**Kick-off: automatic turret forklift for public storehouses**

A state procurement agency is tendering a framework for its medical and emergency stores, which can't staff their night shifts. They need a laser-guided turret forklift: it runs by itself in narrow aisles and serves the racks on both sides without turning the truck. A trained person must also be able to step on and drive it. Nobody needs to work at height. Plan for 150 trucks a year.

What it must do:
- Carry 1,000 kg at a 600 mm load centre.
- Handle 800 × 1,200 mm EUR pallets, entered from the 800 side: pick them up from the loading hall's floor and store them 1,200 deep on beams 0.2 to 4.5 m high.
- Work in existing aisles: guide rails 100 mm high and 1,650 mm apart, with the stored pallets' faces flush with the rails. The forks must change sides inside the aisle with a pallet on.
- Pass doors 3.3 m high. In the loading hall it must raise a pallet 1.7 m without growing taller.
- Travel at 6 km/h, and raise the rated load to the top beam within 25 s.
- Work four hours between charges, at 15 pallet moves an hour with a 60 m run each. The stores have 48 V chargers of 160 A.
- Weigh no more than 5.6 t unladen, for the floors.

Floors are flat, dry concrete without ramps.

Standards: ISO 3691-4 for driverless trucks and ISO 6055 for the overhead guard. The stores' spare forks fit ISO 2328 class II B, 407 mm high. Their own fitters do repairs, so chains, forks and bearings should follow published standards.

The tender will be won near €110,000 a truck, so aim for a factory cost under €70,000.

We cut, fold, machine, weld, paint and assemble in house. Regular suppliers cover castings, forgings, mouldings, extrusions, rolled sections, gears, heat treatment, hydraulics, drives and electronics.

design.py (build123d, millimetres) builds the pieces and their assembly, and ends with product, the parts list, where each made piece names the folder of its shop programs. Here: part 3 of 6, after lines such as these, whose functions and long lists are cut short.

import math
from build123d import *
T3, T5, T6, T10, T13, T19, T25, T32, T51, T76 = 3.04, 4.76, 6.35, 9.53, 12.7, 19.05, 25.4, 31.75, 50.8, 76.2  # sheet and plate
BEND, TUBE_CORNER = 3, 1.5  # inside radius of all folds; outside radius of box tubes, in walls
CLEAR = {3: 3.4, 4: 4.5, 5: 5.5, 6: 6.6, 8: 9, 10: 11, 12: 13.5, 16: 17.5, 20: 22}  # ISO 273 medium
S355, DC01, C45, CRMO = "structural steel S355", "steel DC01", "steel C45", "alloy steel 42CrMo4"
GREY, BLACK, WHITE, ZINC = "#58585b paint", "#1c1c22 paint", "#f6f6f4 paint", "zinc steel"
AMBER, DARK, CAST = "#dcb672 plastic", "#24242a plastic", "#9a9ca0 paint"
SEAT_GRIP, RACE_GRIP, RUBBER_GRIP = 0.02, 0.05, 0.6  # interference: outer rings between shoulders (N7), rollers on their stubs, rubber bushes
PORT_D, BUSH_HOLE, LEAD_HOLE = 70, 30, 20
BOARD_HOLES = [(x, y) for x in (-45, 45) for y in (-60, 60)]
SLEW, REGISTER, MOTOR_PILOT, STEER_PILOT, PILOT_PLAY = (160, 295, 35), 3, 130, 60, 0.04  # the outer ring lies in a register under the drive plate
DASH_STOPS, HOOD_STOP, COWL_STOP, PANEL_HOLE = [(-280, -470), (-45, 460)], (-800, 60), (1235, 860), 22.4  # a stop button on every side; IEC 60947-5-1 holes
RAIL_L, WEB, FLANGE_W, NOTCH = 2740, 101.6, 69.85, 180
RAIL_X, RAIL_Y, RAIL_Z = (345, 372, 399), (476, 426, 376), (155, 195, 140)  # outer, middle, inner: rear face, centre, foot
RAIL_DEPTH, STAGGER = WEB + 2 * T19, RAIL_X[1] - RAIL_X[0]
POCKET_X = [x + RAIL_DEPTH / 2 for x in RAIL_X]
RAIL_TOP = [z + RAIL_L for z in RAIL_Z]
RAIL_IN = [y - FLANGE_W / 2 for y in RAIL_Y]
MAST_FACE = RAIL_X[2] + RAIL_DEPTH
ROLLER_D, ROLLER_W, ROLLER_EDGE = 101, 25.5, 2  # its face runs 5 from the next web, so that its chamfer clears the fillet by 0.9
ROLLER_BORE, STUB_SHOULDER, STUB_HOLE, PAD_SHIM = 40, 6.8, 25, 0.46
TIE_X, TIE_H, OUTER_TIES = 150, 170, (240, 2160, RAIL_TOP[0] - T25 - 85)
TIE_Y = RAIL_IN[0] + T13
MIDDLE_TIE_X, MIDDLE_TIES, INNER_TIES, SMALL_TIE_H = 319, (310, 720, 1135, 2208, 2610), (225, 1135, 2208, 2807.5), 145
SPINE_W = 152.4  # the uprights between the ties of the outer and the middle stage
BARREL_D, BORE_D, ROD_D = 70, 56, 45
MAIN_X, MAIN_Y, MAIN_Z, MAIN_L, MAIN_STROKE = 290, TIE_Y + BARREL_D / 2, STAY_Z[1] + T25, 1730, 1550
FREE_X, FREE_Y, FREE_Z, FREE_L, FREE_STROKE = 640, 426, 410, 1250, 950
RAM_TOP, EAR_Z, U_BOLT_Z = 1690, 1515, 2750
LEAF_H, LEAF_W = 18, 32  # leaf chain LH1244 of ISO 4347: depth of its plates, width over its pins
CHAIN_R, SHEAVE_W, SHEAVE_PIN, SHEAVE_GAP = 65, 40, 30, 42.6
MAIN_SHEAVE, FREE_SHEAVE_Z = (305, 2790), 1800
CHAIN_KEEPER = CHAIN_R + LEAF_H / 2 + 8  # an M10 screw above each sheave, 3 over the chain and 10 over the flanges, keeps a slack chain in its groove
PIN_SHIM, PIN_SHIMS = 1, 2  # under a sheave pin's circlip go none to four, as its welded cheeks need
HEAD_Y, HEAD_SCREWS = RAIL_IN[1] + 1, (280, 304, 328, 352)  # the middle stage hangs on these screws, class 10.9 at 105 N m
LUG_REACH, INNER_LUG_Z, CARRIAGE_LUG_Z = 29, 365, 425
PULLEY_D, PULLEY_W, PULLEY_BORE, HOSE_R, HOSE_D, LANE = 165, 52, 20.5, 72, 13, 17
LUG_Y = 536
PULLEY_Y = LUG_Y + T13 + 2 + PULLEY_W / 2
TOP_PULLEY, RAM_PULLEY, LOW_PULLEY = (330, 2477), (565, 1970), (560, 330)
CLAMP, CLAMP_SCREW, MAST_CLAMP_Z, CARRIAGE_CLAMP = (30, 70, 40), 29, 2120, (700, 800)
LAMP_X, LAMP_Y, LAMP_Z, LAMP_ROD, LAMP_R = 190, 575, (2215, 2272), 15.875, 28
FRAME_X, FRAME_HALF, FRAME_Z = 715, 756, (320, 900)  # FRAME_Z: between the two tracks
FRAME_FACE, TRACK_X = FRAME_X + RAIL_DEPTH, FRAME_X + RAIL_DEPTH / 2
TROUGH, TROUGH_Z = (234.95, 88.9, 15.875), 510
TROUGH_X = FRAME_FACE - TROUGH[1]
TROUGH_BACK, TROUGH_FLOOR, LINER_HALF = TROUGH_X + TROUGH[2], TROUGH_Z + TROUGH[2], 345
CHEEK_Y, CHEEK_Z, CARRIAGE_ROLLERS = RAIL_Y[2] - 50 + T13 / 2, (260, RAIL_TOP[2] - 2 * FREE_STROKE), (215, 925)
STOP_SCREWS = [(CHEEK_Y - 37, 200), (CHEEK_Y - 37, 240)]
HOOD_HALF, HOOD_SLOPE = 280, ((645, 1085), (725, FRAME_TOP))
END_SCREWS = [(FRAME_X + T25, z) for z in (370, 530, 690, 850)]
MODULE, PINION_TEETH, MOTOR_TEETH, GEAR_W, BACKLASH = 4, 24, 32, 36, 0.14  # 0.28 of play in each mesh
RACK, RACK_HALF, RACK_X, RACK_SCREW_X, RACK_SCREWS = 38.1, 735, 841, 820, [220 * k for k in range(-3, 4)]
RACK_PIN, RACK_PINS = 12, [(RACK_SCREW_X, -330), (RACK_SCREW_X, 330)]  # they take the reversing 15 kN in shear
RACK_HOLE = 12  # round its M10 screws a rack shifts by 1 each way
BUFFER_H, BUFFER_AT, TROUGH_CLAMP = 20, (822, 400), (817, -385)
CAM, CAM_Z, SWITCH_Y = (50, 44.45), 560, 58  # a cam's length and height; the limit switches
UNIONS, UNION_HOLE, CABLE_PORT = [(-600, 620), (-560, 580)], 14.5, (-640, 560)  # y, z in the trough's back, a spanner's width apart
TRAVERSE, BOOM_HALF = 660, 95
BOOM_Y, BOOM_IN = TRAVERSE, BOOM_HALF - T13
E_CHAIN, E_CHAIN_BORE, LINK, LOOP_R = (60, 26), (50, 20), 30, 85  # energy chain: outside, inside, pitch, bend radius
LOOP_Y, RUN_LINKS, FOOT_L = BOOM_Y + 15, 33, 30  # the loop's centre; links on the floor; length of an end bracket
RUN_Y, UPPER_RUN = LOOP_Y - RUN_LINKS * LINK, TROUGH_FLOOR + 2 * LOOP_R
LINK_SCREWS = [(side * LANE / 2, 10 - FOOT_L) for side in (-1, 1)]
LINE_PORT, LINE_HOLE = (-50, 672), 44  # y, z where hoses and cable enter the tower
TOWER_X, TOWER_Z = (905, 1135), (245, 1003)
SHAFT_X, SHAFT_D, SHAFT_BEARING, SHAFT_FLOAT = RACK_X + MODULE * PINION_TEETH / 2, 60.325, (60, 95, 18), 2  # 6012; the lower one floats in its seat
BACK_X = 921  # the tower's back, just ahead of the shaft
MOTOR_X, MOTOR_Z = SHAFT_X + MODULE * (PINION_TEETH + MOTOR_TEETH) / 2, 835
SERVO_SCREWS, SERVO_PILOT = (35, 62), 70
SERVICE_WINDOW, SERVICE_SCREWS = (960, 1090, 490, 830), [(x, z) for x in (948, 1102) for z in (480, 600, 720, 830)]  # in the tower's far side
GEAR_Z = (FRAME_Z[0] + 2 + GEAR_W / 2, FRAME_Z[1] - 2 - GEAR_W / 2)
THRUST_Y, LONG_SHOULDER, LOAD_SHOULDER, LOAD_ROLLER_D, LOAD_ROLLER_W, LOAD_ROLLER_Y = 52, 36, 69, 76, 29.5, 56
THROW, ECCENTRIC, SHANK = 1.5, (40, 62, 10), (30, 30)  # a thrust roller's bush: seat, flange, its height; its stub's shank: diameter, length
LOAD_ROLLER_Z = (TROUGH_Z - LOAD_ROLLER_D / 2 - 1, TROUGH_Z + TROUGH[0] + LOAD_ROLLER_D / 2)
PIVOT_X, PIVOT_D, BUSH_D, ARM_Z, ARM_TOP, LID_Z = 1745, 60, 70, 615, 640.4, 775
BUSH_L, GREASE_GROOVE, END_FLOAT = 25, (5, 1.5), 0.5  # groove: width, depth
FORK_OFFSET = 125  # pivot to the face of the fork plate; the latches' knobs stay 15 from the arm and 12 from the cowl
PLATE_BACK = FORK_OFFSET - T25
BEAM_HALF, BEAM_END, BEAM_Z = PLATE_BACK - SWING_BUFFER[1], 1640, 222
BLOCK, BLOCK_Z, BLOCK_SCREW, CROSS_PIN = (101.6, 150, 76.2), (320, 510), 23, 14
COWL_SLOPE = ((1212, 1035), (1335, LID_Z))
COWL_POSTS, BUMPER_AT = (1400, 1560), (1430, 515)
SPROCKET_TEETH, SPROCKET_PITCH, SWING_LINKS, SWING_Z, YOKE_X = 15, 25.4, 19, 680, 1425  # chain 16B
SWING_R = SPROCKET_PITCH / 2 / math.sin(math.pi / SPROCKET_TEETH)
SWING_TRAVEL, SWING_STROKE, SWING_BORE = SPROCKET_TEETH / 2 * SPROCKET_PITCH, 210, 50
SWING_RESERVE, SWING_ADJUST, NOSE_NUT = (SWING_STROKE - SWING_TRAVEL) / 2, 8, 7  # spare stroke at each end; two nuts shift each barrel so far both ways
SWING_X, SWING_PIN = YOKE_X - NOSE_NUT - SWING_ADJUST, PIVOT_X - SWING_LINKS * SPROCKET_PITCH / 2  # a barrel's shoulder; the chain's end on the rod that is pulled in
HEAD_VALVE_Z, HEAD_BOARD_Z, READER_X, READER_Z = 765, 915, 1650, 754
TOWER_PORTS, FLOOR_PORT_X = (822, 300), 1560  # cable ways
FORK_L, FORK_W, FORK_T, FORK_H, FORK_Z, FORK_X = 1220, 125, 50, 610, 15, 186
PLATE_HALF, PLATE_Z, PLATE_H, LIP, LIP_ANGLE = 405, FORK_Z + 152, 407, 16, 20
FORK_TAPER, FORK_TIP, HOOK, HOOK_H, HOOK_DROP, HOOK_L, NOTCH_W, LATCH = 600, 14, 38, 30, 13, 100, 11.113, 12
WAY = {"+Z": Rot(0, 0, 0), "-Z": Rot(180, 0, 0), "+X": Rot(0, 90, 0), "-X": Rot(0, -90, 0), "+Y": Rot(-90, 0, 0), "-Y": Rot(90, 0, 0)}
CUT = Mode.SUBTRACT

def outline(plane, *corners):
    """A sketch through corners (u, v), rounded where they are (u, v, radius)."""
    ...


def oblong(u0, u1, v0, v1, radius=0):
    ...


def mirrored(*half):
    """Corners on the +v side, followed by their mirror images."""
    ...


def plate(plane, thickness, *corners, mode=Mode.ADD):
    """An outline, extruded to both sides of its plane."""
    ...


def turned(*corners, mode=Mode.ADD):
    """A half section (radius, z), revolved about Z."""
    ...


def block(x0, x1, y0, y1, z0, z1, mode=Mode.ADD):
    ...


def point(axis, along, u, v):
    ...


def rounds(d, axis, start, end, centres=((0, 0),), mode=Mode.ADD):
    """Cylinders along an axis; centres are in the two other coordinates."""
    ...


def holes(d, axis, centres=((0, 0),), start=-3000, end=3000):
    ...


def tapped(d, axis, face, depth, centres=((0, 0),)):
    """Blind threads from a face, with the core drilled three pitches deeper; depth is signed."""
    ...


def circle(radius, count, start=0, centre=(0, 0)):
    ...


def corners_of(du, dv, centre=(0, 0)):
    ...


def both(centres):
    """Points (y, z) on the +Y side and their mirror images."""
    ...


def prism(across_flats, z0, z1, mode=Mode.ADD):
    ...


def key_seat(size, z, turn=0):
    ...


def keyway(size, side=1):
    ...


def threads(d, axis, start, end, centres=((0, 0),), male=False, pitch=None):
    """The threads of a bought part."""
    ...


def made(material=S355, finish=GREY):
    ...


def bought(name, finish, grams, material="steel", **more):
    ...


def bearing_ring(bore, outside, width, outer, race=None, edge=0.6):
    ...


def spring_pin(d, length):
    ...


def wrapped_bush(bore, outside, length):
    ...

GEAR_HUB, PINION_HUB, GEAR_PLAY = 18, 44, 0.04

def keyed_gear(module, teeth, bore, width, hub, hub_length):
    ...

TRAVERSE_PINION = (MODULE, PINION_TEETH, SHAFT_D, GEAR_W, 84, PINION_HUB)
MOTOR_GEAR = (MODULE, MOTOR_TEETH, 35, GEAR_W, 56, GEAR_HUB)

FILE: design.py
@made()
def make_anchor_arm():
    x = MAIN_SHEAVE[0] - CHAIN_R
    with BuildPart() as arm:
        plate(Plane.XY, T25, (TIE_X, -50), (x + 22, -22, 10), (x + 22, 22, 10), (TIE_X, 50))
        holes(CLEAR[16], "Z", [(x, 0)])
    return arm.part


@made()
def make_chain_lug():
    with BuildPart() as lug:
        plate(Plane.XY, T25, (0, -19), (LUG_REACH + 19, -19, 10), (LUG_REACH + 19, 19, 10), (0, 19))
        holes(CLEAR[16], "Z", [(LUG_REACH, 0)])
    return lug.part


@made()
def make_middle_lug():
    with BuildPart() as lug:
        plate(Plane.XZ, T25, *oblong(MIDDLE_TIE_X, RAIL_X[1], -SMALL_TIE_H / 2, SMALL_TIE_H / 2))
    return lug.part


@made()
def make_middle_tie():
    with BuildPart() as tie:
        block(MIDDLE_TIE_X - T32, MIDDLE_TIE_X, -HEAD_Y - T25, HEAD_Y + T25, -SMALL_TIE_H / 2, SMALL_TIE_H / 2)
    return tie.part


@made()
def make_middle_spine():
    """Crosses all five ties, behind the inner stage's centre post."""
    with BuildPart() as spine:
        block(MIDDLE_TIE_X, MIDDLE_TIE_X + T19, -SPINE_W / 2, SPINE_W / 2, MIDDLE_TIES[0] - SMALL_TIE_H / 2, MIDDLE_TIES[-1] + SMALL_TIE_H / 2)
    return spine.part


@made()
def make_head_block():
    with BuildPart() as head:
        plate(Plane.XZ, T25, (262, RAIL_TOP[1]), (262, 2750, 30), (RAIL_X[1], 2690), (RAIL_X[1], RAIL_TOP[1]))
        holes(SHEAVE_PIN, "Y", [MAIN_SHEAVE])
        holes(6, "X", [(0, MAIN_SHEAVE[1])], 0, MAIN_SHEAVE[0])
        tapped(12, "Z", RAIL_TOP[1], -25, [(x, 0) for x in HEAD_SCREWS])
    return head.part


@made()
def make_sheave_cheek():
    """Stands on the top tie and carries the inner end of a main sheave's pin; it is bored in line with the head block."""
    (x, z), tie_top = MAIN_SHEAVE, MIDDLE_TIES[-1] + SMALL_TIE_H / 2
    with BuildPart() as cheek:
        plate(Plane.XZ, T13, (266, z + 105, 25), (266, z - 50, 30), (MIDDLE_TIE_X - T32, tie_top), (MIDDLE_TIE_X, tie_top), (MIDDLE_TIE_X, MIDDLE_TIES[-1]),
              (345, MIDDLE_TIES[-1], 15), (345, z + 105, 25))
        holes(SHEAVE_PIN, "Y", [MAIN_SHEAVE])
        holes(10, "Y", [(x, z + CHAIN_KEEPER)])
    return cheek.part


@made()
def make_head_plate():
    with BuildPart() as head:
        plate(Plane.XY.offset(T32 / 2), T32, *oblong(255, RAIL_X[1] + 4, -LUG_Y, LUG_Y, 20))
        holes(CLEAR[12], "Z", [(x, side * (HEAD_Y + T25 / 2)) for x in HEAD_SCREWS for side in (-1, 1)])
        holes(CLEAR[16], "Z", [(MAIN_X, -MAIN_Y), (MAIN_X, MAIN_Y)])
    return head.part


@made()
def make_pulley_hanger():
    x, z = TOP_PULLEY
    with BuildPart() as hanger:
        plate(Plane.XZ, T13, *oblong(x - 20, x + 20, z - 25, RAIL_TOP[1] + T25, 4))
        holes(12, "Y", [TOP_PULLEY])
    return hanger.part


@made()
def make_inner_tie():
    with BuildPart() as tie:
        block(RAIL_X[2], RAIL_X[2] + T19, -RAIL_IN[2], RAIL_IN[2], -SMALL_TIE_H / 2, SMALL_TIE_H / 2)
        holes(10, "X", both([(y, z - INNER_TIES[0]) for y, z in STOP_SCREWS]))
    return tie.part


@made()
def make_centre_post():
    with BuildPart() as post:
        block(0, T25, -WEB / 2, WEB / 2, INNER_TIES[0] - 50, RAIL_TOP[2])
    return post.part


@made()
def make_inner_cap():
    half = RAIL_Y[2] + T13 / 2 - 1
    with BuildPart() as cap:
        block(RAIL_X[2] - 12, MAST_FACE, -half, half, 0, T19)
    return cap.part


@made()
def make_carriage_stop():
    with BuildPart() as stop:
        block(0, T19, -38.1, 38.1, 180, CHEEK_Z[0])
        holes(CLEAR[10], "X", [(0, z) for _, z in STOP_SCREWS])
    return stop.part


@made()
def make_cylinder_foot():
    with BuildPart() as foot:
        plate(Plane.XY, T25, (MAST_FACE, 345), (595, 345), (595, 384, 13), (688, 384, 10), (688, 470, 20), (601, LUG_Y), (MAST_FACE, LUG_Y))
        holes(CLEAR[20], "Z", [(FREE_X, FREE_Y)])
    return foot.part


@made()
def make_foot_gusset():
    with BuildPart() as gusset:
        plate(Plane.XZ, T13, (MAST_FACE, 0), (MAST_FACE, -130), (MAST_FACE + 15, -130), (680, -15), (680, 0))
    return gusset.part


@made()
def make_cylinder_bracket():
    with BuildPart() as bracket:
        plate(Plane.XY, T13, (MAST_FACE, 350), (590, 350), (FREE_X - 30, FREE_Y - 30), (FREE_X + 26, FREE_Y + 26), (FREE_X + 26, 515, 15), (600, 515, 20), (MAST_FACE, 411))
        holes(BARREL_D + 0.6, "Z", [(FREE_X, FREE_Y)])
        holes(CLEAR[16], "Z", [(FREE_X, FREE_Y + CHAIN_R)])
    return bracket.part


@made()
def make_pulley_lug():
    with BuildPart() as lug:
        plate(Plane.XZ, T13, *oblong(-21, 41, -25, FREE_Z - LOW_PULLEY[1], 4))
        holes(12, "Y")
    return lug.part


def clamp_bracket(start):
    """Reaches outward from y = start to the hose lanes."""
    with BuildPart() as bracket:
        plate(Plane.YZ, T10, (start, -30), (PULLEY_Y + 42, -30, 6), (PULLEY_Y + 42, 30, 6), (start, 30))
        holes(6, "X", [(PULLEY_Y + side * CLAMP_SCREW, 0) for side in (-1, 1)])
    return bracket.part


@made()
def make_mast_clamp_bracket():
    return clamp_bracket(TIE_Y)


@made()
def make_carriage_clamp_bracket():
    return clamp_bracket(CHEEK_Y)


@made(finish=BLACK)
def make_lamp_arm():
    with BuildPart() as arm:
        with BuildLine(Plane.YZ):
            FilletPolyline((TIE_Y - LAMP_Y, LAMP_Z[0]), (0, LAMP_Z[0]), (0, LAMP_Z[1]), radius=LAMP_R)
        with BuildSketch(Plane.XZ.offset(LAMP_Y - TIE_Y)):
            with Locations((0, LAMP_Z[0])):
                Circle(LAMP_ROD / 2)
        sweep()
        tapped(8, "Z", LAMP_Z[1], -16)
    return arm.part


LAMP = "LED work lamp 24 V 18 W, 115 mm, M8 stud"


@bought(LAMP, DARK, 420, "aluminium", threads=threads(8, "Z", 0, -12, male=True))
def make_lamp():
    with BuildPart() as lamp:
        revolve(outline(Plane.XZ, (-28, 66), (-28, 106, 15), (0, 123), (30, 123), (30, 115), (24, 115), (24, 66)), Axis((0, 0, 66), (1, 0, 0)))
        rounds(20, "Z", 0, 16)
        rounds(8, "Z", -12, 0)
    return lamp.part


@bought(LAMP, "#aab0c0 plastic", 50, "PC")
def make_lamp_lens():
    with BuildPart() as lens:
        rounds(98, "X", 24, 29, [(0, 66)])
    return lens.part


# ---- Lift cylinders, sheaves and pulleys
MAIN_CYLINDER = "hydraulic lift cylinder 56/45 x 1550, single acting, 175 bar, rod seal, wiper and hose-burst valve"
FREE_CYLINDER = "hydraulic free-lift cylinder 56/45 x 950, single acting, 175 bar, chain anchor ear, rod seal, wiper and hose-burst valve"
BASE_H, GLAND_H, PORT_L = 60, 80, 55


def barrel(length):
    """Stands on z = 0; oil enters through the hollow M20 x 1.5 stud below."""
    r = BARREL_D / 2
    turned((5, -PORT_L), (10, -PORT_L), (10, 0), (r, 0), (r, length - 6), (r - 6, length), (ROD_D / 2 + 0.05, length), (ROD_D / 2 + 0.05, length - GLAND_H),
           (BORE_D / 2, length - GLAND_H), (BORE_D / 2, BASE_H), (5, BASE_H))


def ram(length, stroke, top):
    piston = length - GLAND_H - stroke
    with BuildPart() as rod:
        turned((0, BASE_H), (BORE_D / 2 - 0.05, BASE_H), (BORE_D / 2 - 0.05, piston), (ROD_D / 2, piston), (ROD_D / 2, top), (0, top))
        holes(16, "Z", start=top - 35, end=top)
    return rod.part


@bought(MAIN_CYLINDER, GREY, 21000, threads=threads(20, "Z", -5, -PORT_L, male=True, pitch=1.5) + threads(12, "X", -BARREL_D / 2, -18, [(0, 42)], pitch=1.5))
def make_main_cylinder():
    with BuildPart() as cylinder:
        barrel(MAIN_L)
        holes(12, "X", [(0, 42)], -BARREL_D, -18)
    return cylinder.part


@bought(MAIN_CYLINDER, "chrome", 23000, threads=threads(16, "Z", RAIL_TOP[1] - MAIN_Z, RAIL_TOP[1] - MAIN_Z - 35))
def make_main_rod():
    return ram(MAIN_L, MAIN_STROKE, RAIL_TOP[1] - MAIN_Z)


@bought(FREE_CYLINDER, GREY, 16000, threads=threads(20, "Z", -5, -PORT_L, male=True, pitch=1.5))
def make_free_cylinder():
    ear = EAR_Z - FREE_Z
    with BuildPart() as cylinder:
        rounds(BARREL_D + 10, "Z", ear, ear + T25)
        plate(Plane.XY.offset(ear + T25 / 2), T25, (-26, 0), (26, 0), (22, CHAIN_R + 20, 12), (-22, CHAIN_R + 20, 12))
        holes(BARREL_D - 2, "Z")
        barrel(FREE_L)
        holes(CLEAR[16], "Z", [(0, CHAIN_R)])
    return cylinder.part


@bought(FREE_CYLINDER, "chrome", 16500, threads=threads(16, "Z", RAM_TOP - FREE_Z, RAM_TOP - FREE_Z - 35))
def make_free_rod():
    return ram(FREE_L, FREE_STROKE, RAM_TOP - FREE_Z)


UNION_L, UNION_GRIP = 40, 11


@bought("straight swivel union M20 x 1.5, 24 degree cone with O-ring, 250 bar", "yellow zinc steel", 110, threads=threads(20, "Z", 0, -UNION_GRIP, pitch=1.5))
def make_port_union():
    """One way through, from a cylinder's stud to its own hose."""
    with BuildPart() as union:
        prism(27, -14, 0)
        rounds(18, "Z", -UNION_L, -14)
        holes(20, "Z", start=-UNION_GRIP, end=0)
        holes(10, "Z")
    return union.part


@bought("pressure sensor 250 bar, 24 V, M12 x 1.5", "brass", 160, threads=threads(12, "Z", 0, -12, male=True, pitch=1.5))
def make_pressure_sensor():
    with BuildPart() as sensor:
        turned((0, -12), (6, -12), (6, 0), (13, 0), (13, 70), (8, 72), (8, 85), (0, 85))
        prism(27, 6, 22)
    return sensor.part


@bought("U-bolt M10 for 70 mm tube, DIN 3570", ZINC, 150, threads=threads(10, "Y", -30, -66, [(-40, 0), (40, 0)], male=True))
def make_u_bolt():
    with BuildPart() as bolt:
        with BuildLine():
            Line((-40, -66), (-40, 0))
            ThreePointArc((-40, 0), (0, 40), (40, 0))
            Line((40, 0), (40, -66))
        with BuildSketch(Plane.XZ.offset(66)):
            with Locations((-40, 0)):
                Circle(5)
        sweep()
    return bolt.part


@made()
def make_ram_saddle():
    with BuildPart() as saddle:
        block(-SHEAVE_GAP / 2, SHEAVE_GAP / 2, -45, 45, 0, T19)
        holes(CLEAR[16], "Z")
    return saddle.part


@made()
def make_ram_cheek():
    with BuildPart() as cheek:
        plate(Plane.YZ, T13, (-45, RAM_TOP), (45, RAM_TOP), (45, 1900, 35), (-45, 1900, 35))
        holes(10, "X", [(0, FREE_SHEAVE_Z + CHAIN_KEEPER)])
        holes(SHEAVE_PIN + 0.3, "X", [(0, FREE_SHEAVE_Z)])
        holes(6, "Y", [(0, FREE_SHEAVE_Z)], -50, 0)
    return cheek.part


@made()
def make_pulley_arm():
    with BuildPart() as arm:
        plate(Plane.YZ, T13, (20 - FREE_Y, 1832), (-FREE_Y - 45, 1832), (-LUG_Y, 1950), (-LUG_Y, 2020), (25 - LUG_Y, 2020), (20 - FREE_Y, 1870))
    return arm.part


@made(C45, "steel")
def make_chain_sheave():
    half, tread, groove = SHEAVE_W / 2, CHAIN_R - LEAF_H / 2, LEAF_W / 2 + 1
    with BuildPart() as sheave:
        turned(*mirrored((17, half - 0.5), (17.5, half), (CHAIN_R + 2, half), (CHAIN_R + 2, groove), (tread, groove)))
    return sheave.part


@bought("wrapped composite bush 30 x 34 x 40", "bronze", 62)
def make_sheave_bush():
    return wrapped_bush(SHEAVE_PIN, 34, SHEAVE_W)


CHEEK_SPANS = (SHEAVE_GAP + 2 * T13, SHEAVE_GAP + T13 + T25)  # over a ram's cheeks; over sheave cheek and head block
PIN_GRIP, LONG_GRIP = (span + PIN_SHIMS * PIN_SHIM + 0.2 for span in CHEEK_SPANS)


def headed_pin(grip):
    """Its groove is DIN 471 for 30: 28.6 x 1.6."""
    r, end = SHEAVE_PIN / 2 - 0.02, -grip - 6
    with BuildPart() as pin:
        turned((0, end), (r - 1, end), (r, end + 1), (r, -grip - 1.6), (14.3, -grip - 1.6), (14.3, -grip), (r, -grip), (r, 0), (22, 0), (22, 4), (21, 5), (0, 5))
    return pin.part


@made(CRMO, "steel")
def make_sheave_pin():
    return headed_pin(PIN_GRIP)


@made(CRMO, "steel")
def make_long_sheave_pin():
    return headed_pin(LONG_GRIP)


@bought("shim ring 30 x 42 x 1, steel, DIN 988", "steel", 5.3)
def make_pin_shim():
    with BuildPart() as shim:
        with BuildSketch():
            Circle(21)
            Circle(SHEAVE_PIN / 2 + 0.03, mode=CUT)
        extrude(amount=PIN_SHIM)
    return shim.part


@bought("shaft circlip DIN 471 30 x 1.5, groove 28.6 x 1.6", "blackened spring steel", 3.158, "spring steel", flexible=True)
def make_circlip():
    thick, lug, back, hole, wide, inner, gap = 1.5, 5, 3.5, 2, 4, 14.3, 4.2
    across = gap / 2 + wide / 2
    with BuildPart() as ring:
        with BuildSketch() as flat:
            with Locations((0, 0.2 * back)):
                Circle(inner + 0.8 * back)
            with Locations((-across, -0.6 * inner), (across, -0.6 * inner)):
                Rectangle(wide, inner + lug, align=(Align.CENTER, Align.MAX))
            Circle(inner + lug, mode=Mode.INTERSECT)
            Circle(inner, mode=CUT)
            Rectangle(gap, inner + 2 * lug, align=(Align.CENTER, Align.MAX), mode=CUT)
            fillet(flat.vertices(), 0.15 * back)
            down = math.sqrt((inner + lug - hole) ** 2 - across**2)
            with Locations((-across, -down), (across, -down)):
                Circle(hole / 2, mode=CUT)
        extrude(amount=thick)
    return ring.part


ANCHOR_TOP = 65


@bought("leaf chain anchor M16 for LH1244, with pin", "yellow zinc steel", 260, threads=threads(16, "Z", 30, -65, male=True))
def make_chain_anchor():
    with BuildPart() as anchor:
        rounds(16, "Z", -65, 30)
        plate(Plane.XZ, 30, (-9, 30), (9, 30), (9, ANCHOR_TOP, 5), (-9, ANCHOR_TOP, 5))
        rounds(8, "Y", -18, 18, [(0, ANCHOR_TOP - 10)])
    return anchor.part


@made("acetal (POM)", DARK)
def make_hose_pulley():
    half, rim, bore, floor = PULLEY_W / 2, PULLEY_D / 2, PULLEY_BORE / 2, HOSE_R - HOSE_D / 2 - 0.5
    grooves = [corner for k in (-1, 0, 1) for corner in ((rim, k * LANE - 7), (floor, k * LANE - 7), (floor, k * LANE + 7), (rim, k * LANE + 7))]
    with BuildPart() as pulley:
        turned((bore, 0.5 - half), (bore + 0.5, -half), (rim, -half), *grooves, (rim, half), (bore + 0.5, half), (bore, half - 0.5))
    return pulley.part


SLEEVE_L, SLEEVE_HEAD = PULLEY_W + 2.4, 3


@made(C45, ZINC)
def make_pulley_sleeve():
    with BuildPart() as sleeve:
        turned((6.25, 0), (9.6, 0), (10.1, 0.5), (10.1, SLEEVE_L), (18, SLEEVE_L), (18, SLEEVE_L + SLEEVE_HEAD - 1), (17, SLEEVE_L + SLEEVE_HEAD), (6.25, SLEEVE_L + SLEEVE_HEAD))
    return sleeve.part


@made("acetal (POM)", DARK)
def make_pulley_washer():
    with BuildPart() as washer:
        turned(*oblong(PULLEY_BORE / 2, 19, 0, 1.9))
    return washer.part


# ---- Lift carriage and traverse frame
@made()
def make_carriage_cheek():
    rear = RAIL_X[2] + T19 + 8
    with BuildPart() as cheek:
        plate(Plane.XZ, T25, (rear, CHEEK_Z[0]), (440, CHEEK_Z[0]), (440, 180, 15), (520, 180, 30), (590, CHEEK_Z[0]), (FRAME_X, CHEEK_Z[0]), (FRAME_X, FRAME_Z[0]),
              (TROUGH_X, FRAME_Z[0]), (TROUGH_X, FRAME_Z[1]), (FRAME_X, FRAME_Z[1]),
              (FRAME_X, CHEEK_Z[1]), (rear, CHEEK_Z[1]), (rear, 840, 20), (540, 740, 60), (540, 490, 60), (rear, 390, 20))
        holes(STUB_HOLE, "Y", [(POCKET_X[2], z) for z in CARRIAGE_ROLLERS])
    return cheek.part


@made()
def make_carriage_tie():
    """Reaches back to the rollers' axles, where it props the cheeks against the thrust pads."""
    with BuildPart() as tie:
        block(POCKET_X[2], FRAME_X, T25 - CHEEK_Y, CHEEK_Y - T25, -T19, 0)
    return tie.part


@made()
def make_hood_cheek():
    top, foot = HOOD_SLOPE
    with BuildPart() as cheek:
        plate(Plane.XZ, T10, (top[0] - 12, foot[1]), foot, top, (top[0] - 12, top[1]))
    return cheek.part


@made()
def make_hood_plate():
    with BuildPart() as hood:
        block(-math.dist(*HOOD_SLOPE), 0, -HOOD_HALF, HOOD_HALF, 0, T6)
    return hood.part


def channel(wide, high, wall):
    """Along Y, its back on z = 0 and its legs upward."""
    block(-wide / 2, wide / 2, -FRAME_HALF, FRAME_HALF, 0, high)
    block(wall - wide / 2, wide / 2 - wall, -FRAME_HALF, FRAME_HALF, wall, high, CUT)


@made()
def make_track():
    """Its rack is gauged along the flank that the rollers bear on and screwed down; then the pins' holes are drilled through the rack's."""
    with BuildPart() as track:
        channel(RAIL_DEPTH, FLANGE_W, T19)
        holes(10, "Z", [(RACK_SCREW_X - TRACK_X, y) for y in RACK_SCREWS], 0, T19)
        holes(RACK_PIN, "Z", [(x - TRACK_X, y) for x, y in RACK_PINS], 0, T19)
    return track.part


@made()
def make_trough():
    """The middle channel: the load rollers run on its flanges, the energy chain lies in it. Its +X flange is the lower one."""
    middle, lane = TROUGH_Z + TROUGH[0] / 2, TROUGH_CLAMP[0] - TROUGH_X
    with BuildPart() as trough:
        channel(*TROUGH)
        holes(UNION_HOLE, "Z", [(middle - z, y) for y, z in UNIONS], 0, TROUGH[2])
        holes(BUSH_HOLE, "Z", [(middle - CABLE_PORT[1], CABLE_PORT[0])], 0, TROUGH[2])
        holes(6, "X", [(TROUGH_CLAMP[1], lane + side * CLAMP_SCREW) for side in (-1, 1)], 0, TROUGH[0])
        holes(4, "X", [(RUN_Y + y, lane + x) for x, y in LINK_SCREWS], 0, TROUGH[0])
    return trough.part


@made()
def make_trough_liner():
    """Doubles the trough's back from cheek to cheek."""
    with BuildPart() as liner:
        block(TROUGH_BACK, TROUGH_BACK + T3, -LINER_HALF, LINER_HALF, TROUGH_FLOOR + 5, TROUGH_Z + TROUGH[0] - TROUGH[2] - 5)
    return liner.part


@made()
def make_hose_fence():
    """Guides the energy chain on the trough's floor, from its fixed end to the far cam."""
    with BuildPart() as fence:
        block(-T6, 0, RUN_Y - FOOT_L, TRAVERSE + SWITCH_Y - CAM[0] / 2, 0, T13)
    return fence.part


@made()
def make_frame_post():
    with BuildPart() as post:
        block(FRAME_X, TROUGH_X, -T25 / 2, T25 / 2, *FRAME_Z)
        holes(10, "Y", END_SCREWS)
    return post.part


@made()
def make_limit_cam():
    with BuildPart() as cam:
        block(-T6, 0, -CAM[0] / 2, CAM[0] / 2, 0, CAM[1])
    return cam.part

@made()
def make_frame_end():
    low, high, front = FRAME_Z[0] - T19, FRAME_Z[1] + T19, FRAME_FACE - 8
    back, floor, roof = TROUGH_BACK, TROUGH_FLOOR, TROUGH_Z + TROUGH[0] - TROUGH[2]
    with BuildPart() as end:
        plate(Plane.XZ, T13, (FRAME_X, low), (front, low), (front, floor), (back, floor, 7), (back, roof, 7), (front, roof), (front, high), (FRAME_X, high))
        holes(CLEAR[10], "Y", END_SCREWS)
        holes(8, "Y", [BUFFER_AT, (BUFFER_AT[0], BUFFER_AT[1] + 28)])
    return end.part


def rack_gaps():
    """Where the tooth gaps lie along Y; one faces the boom."""
    pitch = math.pi * MODULE
    return [y for k in range(-120, 10) if abs(y := BOOM_Y + k * pitch) < RACK_HALF - pitch / 2]


@made(CRMO, "#3c3c40 paint")
def make_rack():
    tip, slope = RACK_X + MODULE, math.tan(math.radians(20))
    half = (math.pi * MODULE / 2 + BACKLASH) / 2
    gap = mirrored((tip, -half - MODULE * slope), (RACK_X - 1.25 * MODULE, 1.25 * MODULE * slope - half))
    with BuildPart() as rack:
        plate(Plane.XY, RACK, (tip - RACK, -RACK_HALF), (tip, -RACK_HALF), *[(x, y + dy) for y in rack_gaps() for x, dy in gap], (tip, RACK_HALF), (tip - RACK, RACK_HALF))
        holes(RACK_HOLE, "Z", [(RACK_SCREW_X, y) for y in RACK_SCREWS])
        holes(RACK_PIN, "Z", RACK_PINS)
    return rack.part


@bought("spring pin ISO 8752 12 x 55", "blackened spring steel", 30, "spring steel")
def make_rack_pin():
    return spring_pin(RACK_PIN, 55)


# ---- Boom, drawn about its own middle plane
@made()
def make_tower_side():
    with BuildPart() as side:
        plate(Plane.XZ, T13, *oblong(*TOWER_X, *TOWER_Z))
    return side.part


@made()
def make_left_tower_side():
    """Its window reaches the gear motor's screws and plugs and the hoses."""
    with BuildPart() as side:
        plate(Plane.XZ, T13, *oblong(*TOWER_X, *TOWER_Z))
        plate(Plane.XZ, T13, *oblong(*SERVICE_WINDOW, 25), mode=CUT)
        holes(8, "Y", SERVICE_SCREWS)
    return side.part


@made()
def make_service_cover():
    (rear, low), (front, high) = SERVICE_SCREWS[0], SERVICE_SCREWS[-1]
    with BuildPart() as cover:
        plate(Plane.XZ, T5, *oblong(rear - 14, front + 14, low - 14, high + 14, 12))
        holes(CLEAR[8], "Y", SERVICE_SCREWS)
    return cover.part


TOP_SEAT, BOTTOM_SEAT = (SHAFT_BEARING[1] - SEAT_GRIP, SHAFT_BEARING[2]), (SHAFT_BEARING[1], SHAFT_BEARING[2] + SHAFT_FLOAT)  # diameter, depth
ECCENTRIC_SEATS = [(TRACK_X, side * THRUST_Y - THROW) for side in (-1, 1)]


def roller_plate(seat, depth):
    """The tower's top or bottom: two seats for eccentrics behind, and the shaft's bearing seat open to +Z. All seats and the motor's pilot are bored after welding."""
    plate(Plane.XY.offset(T32 / 2), T32, *oblong(TRACK_X - 42, TOWER_X[1], 3 - BOOM_HALF, BOOM_HALF - 3, 6))
    holes(ECCENTRIC[0], "Z", ECCENTRIC_SEATS)
    holes(SHAFT_BEARING[1] - 10, "Z", [(SHAFT_X, 0)])
    holes(seat, "Z", [(SHAFT_X, 0)], T32 - depth, T32)


@made()
def make_tower_top():
    with BuildPart() as top:
        roller_plate(*TOP_SEAT)
    return top.part


@made()
def make_tower_bottom():
    with BuildPart() as bottom:
        roller_plate(*BOTTOM_SEAT)
        plate(Plane.XY, 100, *oblong(MOTOR_X - 45, MOTOR_X + 77, -73, 73, 12), mode=CUT)  # the gear motor goes up through here
    return bottom.part


def eccentric_section():
    """The turned blank: the flange stands on z = 0."""
    seat, flange, top, end = ECCENTRIC[0] / 2 - 0.02, ECCENTRIC[1] / 2, ECCENTRIC[2], -SHANK[1] - 1
    return [(0, end), (seat - 0.5, end), (seat, end + 0.5), (seat, 0), (flange, 0), (flange, top - 0.5), (flange - 0.5, top), (0, top)]


@made(C45, "steel")
def make_eccentric_bush():
    """A pin spanner turns it until the pinion has its 0.28 of backlash, with the boom's weight on the rollers. Its bolt then holds 240 N m; the roller asks 33."""
    with BuildPart() as bush:
        turned(*eccentric_section())
        holes(SHANK[0], "Z", [(0, THROW)], end=0)
        holes(CLEAR[16], "Z", [(0, THROW)])
        holes(6, "Z", circle(24.5, 2))
    return bush.part


def thrust_stub(shoulder):
    """Its shank lies in an eccentric bush, whose bolt draws the collar against the plate at z = 0; a roller is pressed on the seat."""
    shank, tip, seat, end = SHANK[0] / 2 - 0.02, -SHANK[1], (ROLLER_BORE + RACE_GRIP) / 2, shoulder + ROLLER_W
    with BuildPart() as stub:
        turned((0, tip), (shank - 1, tip), (shank, tip + 1), (shank, 0), (30, 0), (30, shoulder - 2), (25, shoulder - 2), (25, shoulder), (seat, shoulder), (seat, end - 1), (seat - 1, end), (0, end))
        tapped(16, "Z", tip, 27)
    return stub.part


@made(CRMO, "steel")
def make_short_stub():
    return thrust_stub(STUB_SHOULDER)


@made(CRMO, "steel")
def make_long_stub():
    return thrust_stub(LONG_SHOULDER)


@made()
def make_tower_back():
    with BuildPart() as back:
        block(BACK_X, BACK_X + T19, -BOOM_IN, BOOM_IN, 380, MOTOR_Z)
        for z, way in zip(GEAR_Z, (1, -1)):
            plate(Plane.YZ.offset(BACK_X), 100, *oblong(-36, 36, z, z + way * (GEAR_W / 2 + PINION_HUB + 4), 10), mode=CUT)  # the pinions' hubs
        holes(LINE_HOLE, "X", [LINE_PORT])
        holes(STUB_HOLE, "X", both([(LOAD_ROLLER_Y, z) for z in LOAD_ROLLER_Z]))
        holes(12, "X", both([(SWITCH_Y, CAM_Z)]))
    return back.part


BRACKET_Y = LOOP_Y - BOOM_Y - 0.5  # where the energy chain's moving end is hinged


@made(DC01)
def make_chain_arm():
    """Reaches round the shaft and into the energy chain's loop, under its moving end."""
    rear, front = (TROUGH_CLAMP[0] + side * E_CHAIN[0] / 2 for side in (-1, 1))
    top, low, fold, tip, edge = UPPER_RUN, UPPER_RUN - 56, BRACKET_Y, BRACKET_Y - FOOT_L, 76
    with BuildPart() as arm:
        plate(Plane.YZ.offset((rear + BACK_X) / 2), BACK_X - rear, (tip, top), (fold, top, BEND + T3), (fold, low + T3, BEND), (edge, low + T3), (edge, low),
              (fold - T3, low, BEND + T3), (fold - T3, top - T3, BEND), (tip, top - T3))
        plate(Plane.XY.offset(top), 200, *oblong(front, BACK_X + 20, tip - 20, 39, 8), mode=CUT)
        holes(4, "Z", [(TROUGH_CLAMP[0] + x, BRACKET_Y + y) for x, y in LINK_SCREWS])
    return arm.part


@made()
def make_stop_dog():
    with BuildPart() as dog:
        plate(Plane.XZ, T19, *oblong(BUFFER_AT[0] - 17, BACK_X, BUFFER_AT[1] - 17, BUFFER_AT[1] + 17))
    return dog.part


@made()
def make_motor_plate():
    with BuildPart() as seat:
        block(BACK_X + T19, MOTOR_X + 75, -BOOM_IN, BOOM_IN, MOTOR_Z, MOTOR_Z + T13)
        holes(SERVO_PILOT, "Z", [(MOTOR_X, 0)])
        holes(8, "Z", corners_of(*SERVO_SCREWS, (MOTOR_X, 0)))
    return seat.part


@made()
def make_tower_front():
    with BuildPart() as front:
        block(TOWER_X[1] - T13, TOWER_X[1], -BOOM_IN, BOOM_IN, *TOWER_Z)
        plate(Plane.YZ.offset(TOWER_X[1]), 100, *oblong(-40, 40, HEAD_VALVE_Z - 18, HEAD_VALVE_Z + 18, 12), mode=CUT)
        holes(BUSH_HOLE, "X", [(0, z) for z in TOWER_PORTS])
        holes(8, "X", both([(58, HEAD_VALVE_Z)]))
        holes(4, "X", [(x, HEAD_BOARD_Z + y) for x, y in BOARD_HOLES])
    return front.part


@made()
def make_beam_side():
    with BuildPart() as side:
        plate(Plane.XZ, T13, (TOWER_X[1], BEAM_Z), (BEAM_END - 60, BEAM_Z), (BEAM_END, BEAM_Z + 30), (BEAM_END, ARM_Z), (TOWER_X[1], ARM_Z))
        holes(10, "Y", [BUMPER_AT])
    return side.part


LOWER_SEAT, UPPER_SEAT = BLOCK_Z[0] - BLOCK[2] / 2 - 5, BLOCK_Z[1] + BLOCK[2] / 2 + 5 + END_FLOAT  # faces that the bushes' flanges lie on; both seats are bored in line after welding
FLOOR_NOSE, BOSS_R = BEAM_HALF - T13, 62.5


@made()
def make_beam_end():
    with BuildPart() as end:
        block(BEAM_END - T13, BEAM_END, T13 - BEAM_HALF, BEAM_HALF - T13, LOWER_SEAT, ARM_Z)
    return end.part


def nosed_plate(half):
    """From the tower to a half round about the pivot, below z = 0."""
    block(TOWER_X[1], PIVOT_X, -half, half, -T25, 0)
    rounds(2 * half, "Z", -T25, 0, [(PIVOT_X, 0)])


@made()
def make_beam_floor():
    with BuildPart() as floor:
        nosed_plate(FLOOR_NOSE)
        holes(BUSH_D, "Z", [(PIVOT_X, 0)])
        holes(6, "X", [(0, -BUSH_L / 2)], PIVOT_X)  # grease nipple
        holes(BUSH_HOLE, "Z", [(FLOOR_PORT_X, 0)])  # pallet sensor's cable
    return floor.part


@made()
def make_arm_plate():
    with BuildPart() as arm:
        nosed_plate(BOOM_HALF - 5)
        holes(BUSH_D + 2, "Z", [(PIVOT_X, 0)])
        holes(6, "Z", [(READER_X - 20, -12), (READER_X - 20, 12)])
    return arm.part


@made()
def make_pivot_boss():
    high, bore = ARM_Z - UPPER_SEAT, BUSH_D / 2
    with BuildPart() as boss:
        turned((bore + 1, 0), (BOSS_R - 1.5, 0), (BOSS_R, 1.5), (BOSS_R, high), (bore, high), (bore, 1))
        holes(6, "X", [(0, BUSH_L / 2)], 0)  # grease nipple
    return boss.part


@made("phosphor bronze", "bronze")
def make_pivot_bush():
    """Pressed in with its hole at the nipple, it closes to 0.06 of play. Greased, the pair takes 250 N m under rated load; spent grease leaves over the flange."""
    bore, seat, (wide, deep) = PIVOT_D / 2 + 0.06, BUSH_D / 2 + 0.03, GREASE_GROOVE
    high, low = (wide - BUSH_L) / 2, (-wide - BUSH_L) / 2
    with BuildPart() as bush:
        turned((bore + 0.5, -BUSH_L), (seat - 1, -BUSH_L), (seat, 2 - BUSH_L), (seat, 0), (44, 0), (44, 5), (bore + 1, 5), (bore, 4),
               (bore, high), (bore + deep, high), (bore + deep, low), (bore, low), (bore, 0.5 - BUSH_L))
        holes(4, "X", [(0, -BUSH_L / 2)], 0)
    return bush.part


@made()
def make_cylinder_yoke():
    with BuildPart() as yoke:
        block(YOKE_X, YOKE_X + T19, 6 - BOOM_HALF, BOOM_HALF - 6, ARM_TOP, SWING_Z + 28)
        holes(30.6, "X", both([(SWING_R, SWING_Z)]))
        for side in (-1, 1):
            block(YOKE_X, YOKE_X + T19, side * SWING_R - 15.3, side * SWING_R + 15.3, SWING_Z, SWING_Z + 28, CUT)
    return yoke.part


@made()
def make_cowl_post():
    with BuildPart() as post:
        rounds(T19, "Z", ARM_TOP, LID_Z - T3)
        tapped(8, "Z", LID_Z - T3, -18)
    return post.part


@made(DC01)
def make_cowl_wall():
    """One strip round the boom's nose, which rises on both sides to the tower."""
    (knee, top), (foot, _) = COWL_SLOPE
    with BuildPart() as wall:
        for half, mode in ((BOOM_HALF, Mode.ADD), (BOOM_HALF - T3, CUT)):
            block(TOWER_X[1] + 1, PIVOT_X, -half, half, ARM_TOP, top, mode)
            rounds(2 * half, "Z", ARM_TOP, top, [(PIVOT_X, 0)], mode)
        plate(Plane.XZ, 4 * BOOM_HALF, (knee, top), (foot, LID_Z), (2 * PIVOT_X, LID_Z), (2 * PIVOT_X, top), mode=CUT)
        holes(PANEL_HOLE, "Y", [COWL_STOP], 0)
    return wall.part


@made(DC01)
def make_cowl_lid():
    (knee, top), (foot, _) = COWL_SLOPE
    half, rear = BOOM_HALF - T3, TOWER_X[1] + 1
    shift = T3 * math.tan(math.atan2(top - LID_Z, foot - knee) / 2)
    with BuildPart() as lid:
        plate(Plane.XZ, 2 * half, (rear, top), (knee, top, BEND + T3), (foot, LID_Z, BEND), (PIVOT_X, LID_Z), (PIVOT_X, LID_Z - T3),
              (foot - shift, LID_Z - T3, BEND + T3), (knee - shift, top - T3, BEND), (rear, top - T3))
        rounds(2 * half, "Z", LID_Z - T3, LID_Z, [(PIVOT_X, 0)])
        holes(CLEAR[8], "Z", [(x, 0) for x in COWL_POSTS])
    return lid.part


# ---- Traverse drive
SERVO = "servo gear motor 48 V 1 kW, planetary 64:1, with brake, absolute encoder and CAN drive"
SHAFT_ENDS, LEAD_IN = (TOWER_Z[0] - T32, TOWER_Z[1] + T32), 0.3
SHAFT_KEYS = (GEAR_Z[0] + PINION_HUB / 2, GEAR_Z[1] - PINION_HUB / 2)


@made("hardened shaft steel", "steel")
def make_traverse_shaft():
    """Precision shafting, 2 3/8 inch, ground to h6 as sold. It keeps the boom upright: 15 kN at each rack bend it by 1.7 kN m, 79 MPa, and its keys bear 96 MPa."""
    r, seat, wide, (low, high) = SHAFT_D / 2, (SHAFT_BEARING[0] + SEAT_GRIP) / 2, SHAFT_BEARING[2], SHAFT_ENDS
    with BuildPart() as shaft:
        turned((0, low), (seat - LEAD_IN, low), (seat, low + LEAD_IN), (seat, low + wide), (r, low + wide), (r, high - wide), (seat, high - wide),
               (seat, high - LEAD_IN), (seat - LEAD_IN, high), (0, high))
        for z in SHAFT_KEYS:
            key_seat(60, z)
        tapped(12, "Z", low, 25)
        tapped(12, "Z", high, -25)
    return shaft.part


@made(CRMO, "blackened steel")
def make_traverse_pinion():
    return keyed_gear(*TRAVERSE_PINION)


@made(CRMO, "blackened steel")
def make_motor_gear():
    return keyed_gear(*MOTOR_GEAR)


@bought("ball bearing 6012-2RS, 60 x 95 x 18", "steel", 150)
def make_shaft_bearing_inner():
    return bearing_ring(*SHAFT_BEARING, outer=False)


@bought("ball bearing 6012-2RS, 60 x 95 x 18", "steel", 270)
def make_shaft_bearing_outer():
    return bearing_ring(*SHAFT_BEARING, outer=True)


@made(finish=ZINC)
def make_end_washer():
    with BuildPart() as washer:
        turned(*oblong(CLEAR[12] / 2, 35, 0, T5))
    return washer.part


@bought(SERVO, BLACK, 11500, "aluminium")
def make_traverse_motor():
    pilot = (SERVO_PILOT - PILOT_PLAY) / 2
    with BuildPart() as motor:
        turned((0, -130), (57.5, -130, 4), (57.5, 0), (pilot, 0), (pilot, 4.5), (pilot - 0.5, 5), (17.55, 5), (17.55, -20), (31, -20), (31, -50.1), (0, -50.1))
        plate(Plane.XY.offset(-245), 230, *oblong(-40, 40, -40, 40, 10))
        block(40, 55, -25, 25, -340, -260)  # plugs
        plate(Plane.XY.offset(-7), 14, *oblong(-58, 58, -71, 71, 12))
        holes(35.1, "Z", start=-20, end=0)
        holes(CLEAR[8], "Z", corners_of(*SERVO_SCREWS))
    return motor.part


@bought(SERVO, "steel", 1300)
def make_traverse_output():
    with BuildPart() as shaft:
        turned((0, -50.05), (30.9, -50.05), (30.9, -20.05), (17.5, -20.05), (17.5, 80), (0, 80))
        key_seat(35, GEAR_Z[1] + GEAR_HUB / 2 - MOTOR_Z)
    return shaft.part


# ---- Swing drive
SWING_CYLINDER = "hydraulic pull cylinder 50/20 x 210, single acting, 160 bar, nose thread M30 x 1.5 x 50, rod eye for chain 16B"
SPROCKET_Z, SPROCKET_H, SWING_L, NOSE_L, ROD_EYE = SWING_Z - 35, 62, SWING_STROKE + 53, 50, SWING_PIN - SWING_RESERVE - SWING_X
PIVOT_TOP, PIVOT_KEY_Z = SPROCKET_Z + SPROCKET_H, SPROCKET_Z + SPROCKET_H / 2


@made(CRMO, "steel")
def make_pivot_shaft():
    r, foot, top = PIVOT_D / 2, LOWER_SEAT - T25, PIVOT_TOP
    with BuildPart() as shaft:
        turned((0, foot), (r - 2, foot), (r, foot + 3), (r, SPROCKET_Z), (25, SPROCKET_Z), (25, top - 1), (24, top), (0, top))
        for turn in (0, 180):
            key_seat(50, PIVOT_KEY_Z, turn)
        holes(CROSS_PIN, "X", [(0, z) for z in BLOCK_Z])
        tapped(8, "Z", top, -14)
    return shaft.part


@bought("spring pin ISO 8752 14 x 100", "blackened spring steel", 72, "spring steel")
def make_cross_pin():
    return spring_pin(CROSS_PIN, 100)


@bought("sprocket 16B-1, 15 teeth, hub on both sides 84 x 62, bore 50, two keyways 14", "blackened steel", 2500, threads=threads(8, "Y", -42, -25, [(0, 13)]))
def make_sprocket():
    with BuildPart() as sprocket:
        turned((25.02, 0), (42, 0), (42, 27), (SWING_R + 5, 27, 3), (SWING_R + 5, 43, 3), (42, 43), (42, SPROCKET_H), (25.02, SPROCKET_H))
        holes(16.2, "Z", circle(SWING_R, SPROCKET_TEETH), 27, 43)
        for side in (-1, 1):
            keyway(50, side)
        holes(8, "Y", [(0, 13)], -50, 0)
    return sprocket.part


@bought(SWING_CYLINDER, BLACK, 3350, threads=threads(30, "Z", 0, NOSE_L, male=True, pitch=1.5))
def make_swing_cylinder():
    """Its shoulder is at z = 0, the rod leaves toward +Z."""
    bore, outside = SWING_BORE / 2, SWING_BORE / 2 + 5
    with BuildPart() as cylinder:
        turned((0, -SWING_L), (outside, -SWING_L), (outside, 0), (15, 0), (15, NOSE_L), (10.05, NOSE_L), (10.05, -14), (bore, -14), (bore, -39 - SWING_STROKE), (0, -39 - SWING_STROKE))
        rounds(18, "X", -outside - 11, -bore - 2, [(0, -25)])
    return cylinder.part


@bought(SWING_CYLINDER, "chrome", 1200)
def make_swing_rod():
    """Drawn on its barrel's bottom. The chain's connecting link goes through its eye."""
    piston, r = -39 - SWING_STROKE, SWING_BORE / 2 - 0.05
    with BuildPart() as rod:
        turned((0, piston), (r, piston), (r, piston + 25), (10, piston + 25), (10, ROD_EYE - 20), (0, ROD_EYE - 20))
        plate(Plane.YZ, 17, (-10.5, ROD_EYE - 20), (10.5, ROD_EYE - 20), (10.5, ROD_EYE + 10.5, 10), (-10.5, ROD_EYE + 10.5, 10))
        holes(8.3, "X", [(0, ROD_EYE)])
    return rod.part


@bought("lock nut KM6, M30 x 1.5", ZINC, 45, threads=threads(30, "Z", 0, NOSE_NUT, pitch=1.5))
def make_nose_nut():
    with BuildPart() as nut:
        turned((15, 0), (22.5, 0), (22.5, NOSE_NUT - 2), (19, NOSE_NUT), (15, NOSE_NUT))
        with PolarLocations(22.5, 4, 45):
            Box(4, 5, 20, mode=CUT)
    return nut.part


@bought("swing valve block 20 l/min: 24 V solenoids, pilot checks, 140 bar cross-over reliefs and restrictors", "aluminium", 3200, "aluminium")
def make_swing_valve():
    with BuildPart() as valve:
        block(0, 60, -70, 70, -35, 35)
        rounds(36, "X", 60, 110, both([(22, 15)]))
        holes(CLEAR[8], "X", both([(58, 0)]))
    return valve.part


@made(DC01, ZINC)
def make_reader_bracket():
    with BuildPart() as bracket:
        plate(Plane.XZ, 44, (READER_X - 35, ARM_TOP), (READER_X + T3, ARM_TOP, BEND + T3), (READER_X + T3, READER_Z, BEND), (PIVOT_X + 30, READER_Z),
              (PIVOT_X + 30, READER_Z + T3), (READER_X, READER_Z + T3, BEND + T3), (READER_X, ARM_TOP + T3, BEND), (READER_X - 35, ARM_TOP + T3))
        holes(CLEAR[6], "Z", [(READER_X - 20, -12), (READER_X - 20, 12)])
        holes(CLEAR[4], "Z", [(PIVOT_X - 13, 0), (PIVOT_X + 13, 0)])
    return bracket.part


@bought("contactless absolute angle sensor 24 V, two channels, 14 bit, CAN", DARK, 90, "aluminium", threads=threads(4, "Z", 0, -10, [(-13, 0), (13, 0)]))
def make_swing_encoder():
    with BuildPart() as reader:
        rounds(40, "Z", -33, 0)
        holes(4, "Z", [(-13, 0), (13, 0)], -10, 0)
    return reader.part


@bought("encoder magnet in an M8 hexagon screw", "steel", 14, threads=threads(8, "Z", 0, -10, male=True))
def make_encoder_magnet():
    with BuildPart() as magnet:
        prism(13, 0, 12)
        rounds(8, "Z", -10, 0)
    return magnet.part


# ---- Fork plate and forks, drawn about the pivot with the forks toward -Y
@made()
def make_pivot_block():
    wide, deep, high = BLOCK
    with BuildPart() as hub:
        block(-wide / 2, wide / 2, -PLATE_BACK, deep - PLATE_BACK, -high / 2, high / 2)
        holes(PIVOT_D + 0.04, "Z")
        holes(CROSS_PIN, "X")
        tapped(16, "Y", -PLATE_BACK, 41, [(-BLOCK_SCREW, 0), (BLOCK_SCREW, 0)])
    return hub.part


PLATE_TOP, NOTCH_DEPTH, COUNTERBORE = PLATE_Z + PLATE_H, 10, (26, 16.5)
WINDOW = (78, 285, PLATE_Z + 128, PLATE_Z + 268)
LIP_SLOPE = math.tan(math.radians(LIP_ANGLE))
BEVEL_H = (T25 - LIP) / LIP_SLOPE  # where a lip's slope meets the back face
PLATE_SCREWS = [(side * BLOCK_SCREW, z) for z in BLOCK_Z for side in (-1, 1)]
FORK_STOPS = [(side * (PLATE_HALF - 25), z) for z in (PLATE_Z + 45, PLATE_TOP - 45) for side in (-1, 1)]
LATCH_NOTCHES = [side * k * FORK_X / 3 for side in (-1, 1) for k in range(2, 6)]
SENSOR_SCREWS = [(-32, LIP / 2 - FORK_OFFSET), (32, LIP / 2 - FORK_OFFSET)]


def fork_plate_blank():
    end = [(PLATE_HALF, PLATE_Z, 6), (PLATE_HALF, PLATE_Z + 85, 8), (PLATE_HALF - 62, PLATE_Z + 110, 20), (PLATE_HALF - 62, PLATE_TOP - 110, 20),
           (PLATE_HALF, PLATE_TOP - 85, 8), (PLATE_HALF, PLATE_TOP, 6)]
    middle = Plane.XZ.offset(FORK_OFFSET - T25 / 2)
    with BuildPart() as blank:
        plate(middle, T25, *end, *[(-x, z, radius) for x, z, radius in reversed(end)])
        for side in (-1, 1):
            plate(middle, T25, *oblong(side * WINDOW[0], side * WINDOW[1], *WINDOW[2:], 40), mode=CUT)
    return blank.part


@made(finish="#6c686c paint")
def make_fork_plate():
    with BuildPart() as carrier:
        add(fork_plate_blank())
        for z, inward in ((PLATE_Z, 1), (PLATE_TOP, -1)):
            plate(Plane.YZ, 2 * PLATE_HALF, (LIP - FORK_OFFSET, z), (-PLATE_BACK, z), (-PLATE_BACK, z + inward * BEVEL_H), mode=CUT)
        for x in LATCH_NOTCHES:
            plate(Plane.XZ, 400, *oblong(x - NOTCH_W / 2, x + NOTCH_W / 2, PLATE_TOP - NOTCH_DEPTH, PLATE_TOP + 20, NOTCH_W / 2 - 0.01), mode=CUT)
        holes(CLEAR[16], "Y", PLATE_SCREWS)
        holes(8, "Y", FORK_STOPS)
        holes(COUNTERBORE[0], "Y", PLATE_SCREWS, -FORK_OFFSET, COUNTERBORE[1] - FORK_OFFSET)
        tapped(6, "Z", PLATE_Z, 14, SENSOR_SCREWS)
    return carrier.part


HOOK_Z = PLATE_TOP - FORK_Z  # the upper hook's seat, above the blade's underside


@bought("forged fork 1220 x 125 x 50, ISO 2328 class II B, with both hooks, 1250 kg at 600", "#202026 paint", 79000, CRMO,
        threads=threads(12, "Z", HOOK_Z, HOOK_Z + HOOK_H, [(-LATCH, 0)]))
def make_fork():
    """From the back of the heel along +X. It hangs on the upper hook; the lower one has 0.5 of play."""
    gap = LIP + 0.4
    with BuildPart() as fork:
        plate(Plane.XZ, FORK_W, (0, FORK_H), (0, 0, 60), (FORK_L - FORK_TAPER, 0, 1500), (FORK_L, FORK_T - FORK_TIP), (FORK_L, FORK_T), (FORK_T, FORK_T, 25), (FORK_T, FORK_H, 6))
        plate(Plane.XY, 3 * FORK_H, *mirrored((-10, FORK_W), (FORK_L - 420, FORK_W), (FORK_L, FORK_W / 2 - 12, 30)), mode=Mode.INTERSECT)
        for z, out in ((HOOK_Z, 1), (HOOK_Z - PLATE_H - 0.5, -1)):
            plate(Plane.XZ, HOOK_L, (0, z), (-gap, z), (-gap - HOOK_DROP * LIP_SLOPE, z - out * HOOK_DROP), (-HOOK, z - out * HOOK_DROP), (-HOOK, z + out * HOOK_H, 8), (0, z + out * HOOK_H))
        holes(12, "Z", [(-LATCH, 0)], HOOK_Z - 1)
    return fork.part


@bought("index plunger M12, pin 10, for the fork latch", ZINC, 50, threads=threads(12, "Z", 1, HOOK_H, male=True))
def make_fork_latch():
    with BuildPart() as latch:
        turned((0, -6), (4, -6), (5, -5), (5, 1), (6, 1), (6, HOOK_H), (8, HOOK_H), (8, HOOK_H + 10), (4, HOOK_H + 10), (4, HOOK_H + 20), (7.5, HOOK_H + 22), (7.5, HOOK_H + 32, 3), (0, HOOK_H + 32))
    return latch.part


@bought("laser distance sensor 24 V for pallets, 30 to 500 mm, in a steel guard", "yellow zinc steel", 260)
def make_pallet_sensor():
    """It looks down at 45 degrees. The beam meets a pallet's middle block from 60 before it is home, and at the shanks' face lies 14 above the blades, 30 under an empty pallet's top."""
    with BuildPart() as sensor:
        plate(Plane.XZ.offset(FORK_OFFSET - 15), 30, (-45, 0), (45, 0), (45, -14), (24, -14), (24, -38, 5), (-24, -38, 5), (-24, -14), (-45, -14))
        with Locations(Pos(0, 8 - FORK_OFFSET, -30) * Rot(135, 0, 0)):
            Box(60, 40, 20, align=(Align.CENTER, Align.CENTER, Align.MIN), mode=CUT)
            Cylinder(8, 6, mode=CUT)
        holes(CLEAR[6], "Z", SENSOR_SCREWS)
    return sensor.part


# ---- Placing
def at(x=0, y=0, z=0, way="+Z"):
    return Pos(x, y, z) * WAY[way]


def pair(x=0, y=0, z=0, way="+Z"):
    """Two places at -y and +y. "out" and "in" point away from and toward the middle; "flip" and "turn" bring a piece drawn for +Y to the other side."""
    turns = {"out": (WAY["-Y"], WAY["+Y"]), "in": (WAY["+Y"], WAY["-Y"]), "flip": (WAY["-Z"], Rot()), "turn": (Rot(0, 0, 180), Rot())}.get(way) or (WAY[way],) * 2
    return [Pos(x, side * y, z) * turn for side, turn in zip((-1, 1), turns)]


def spots(axis, along, centres, way=None):
    return [Pos(point(axis, along, *centre)) * WAY[way or "+" + axis] for centre in centres]


def raised(places, z):
    return [place * Pos(0, 0, z) for place in places]


def on(base, places):
    return [base * place for place in places]


def numbered(name, count):
    return [f"{name} {k + 1}" for k in range(count)]
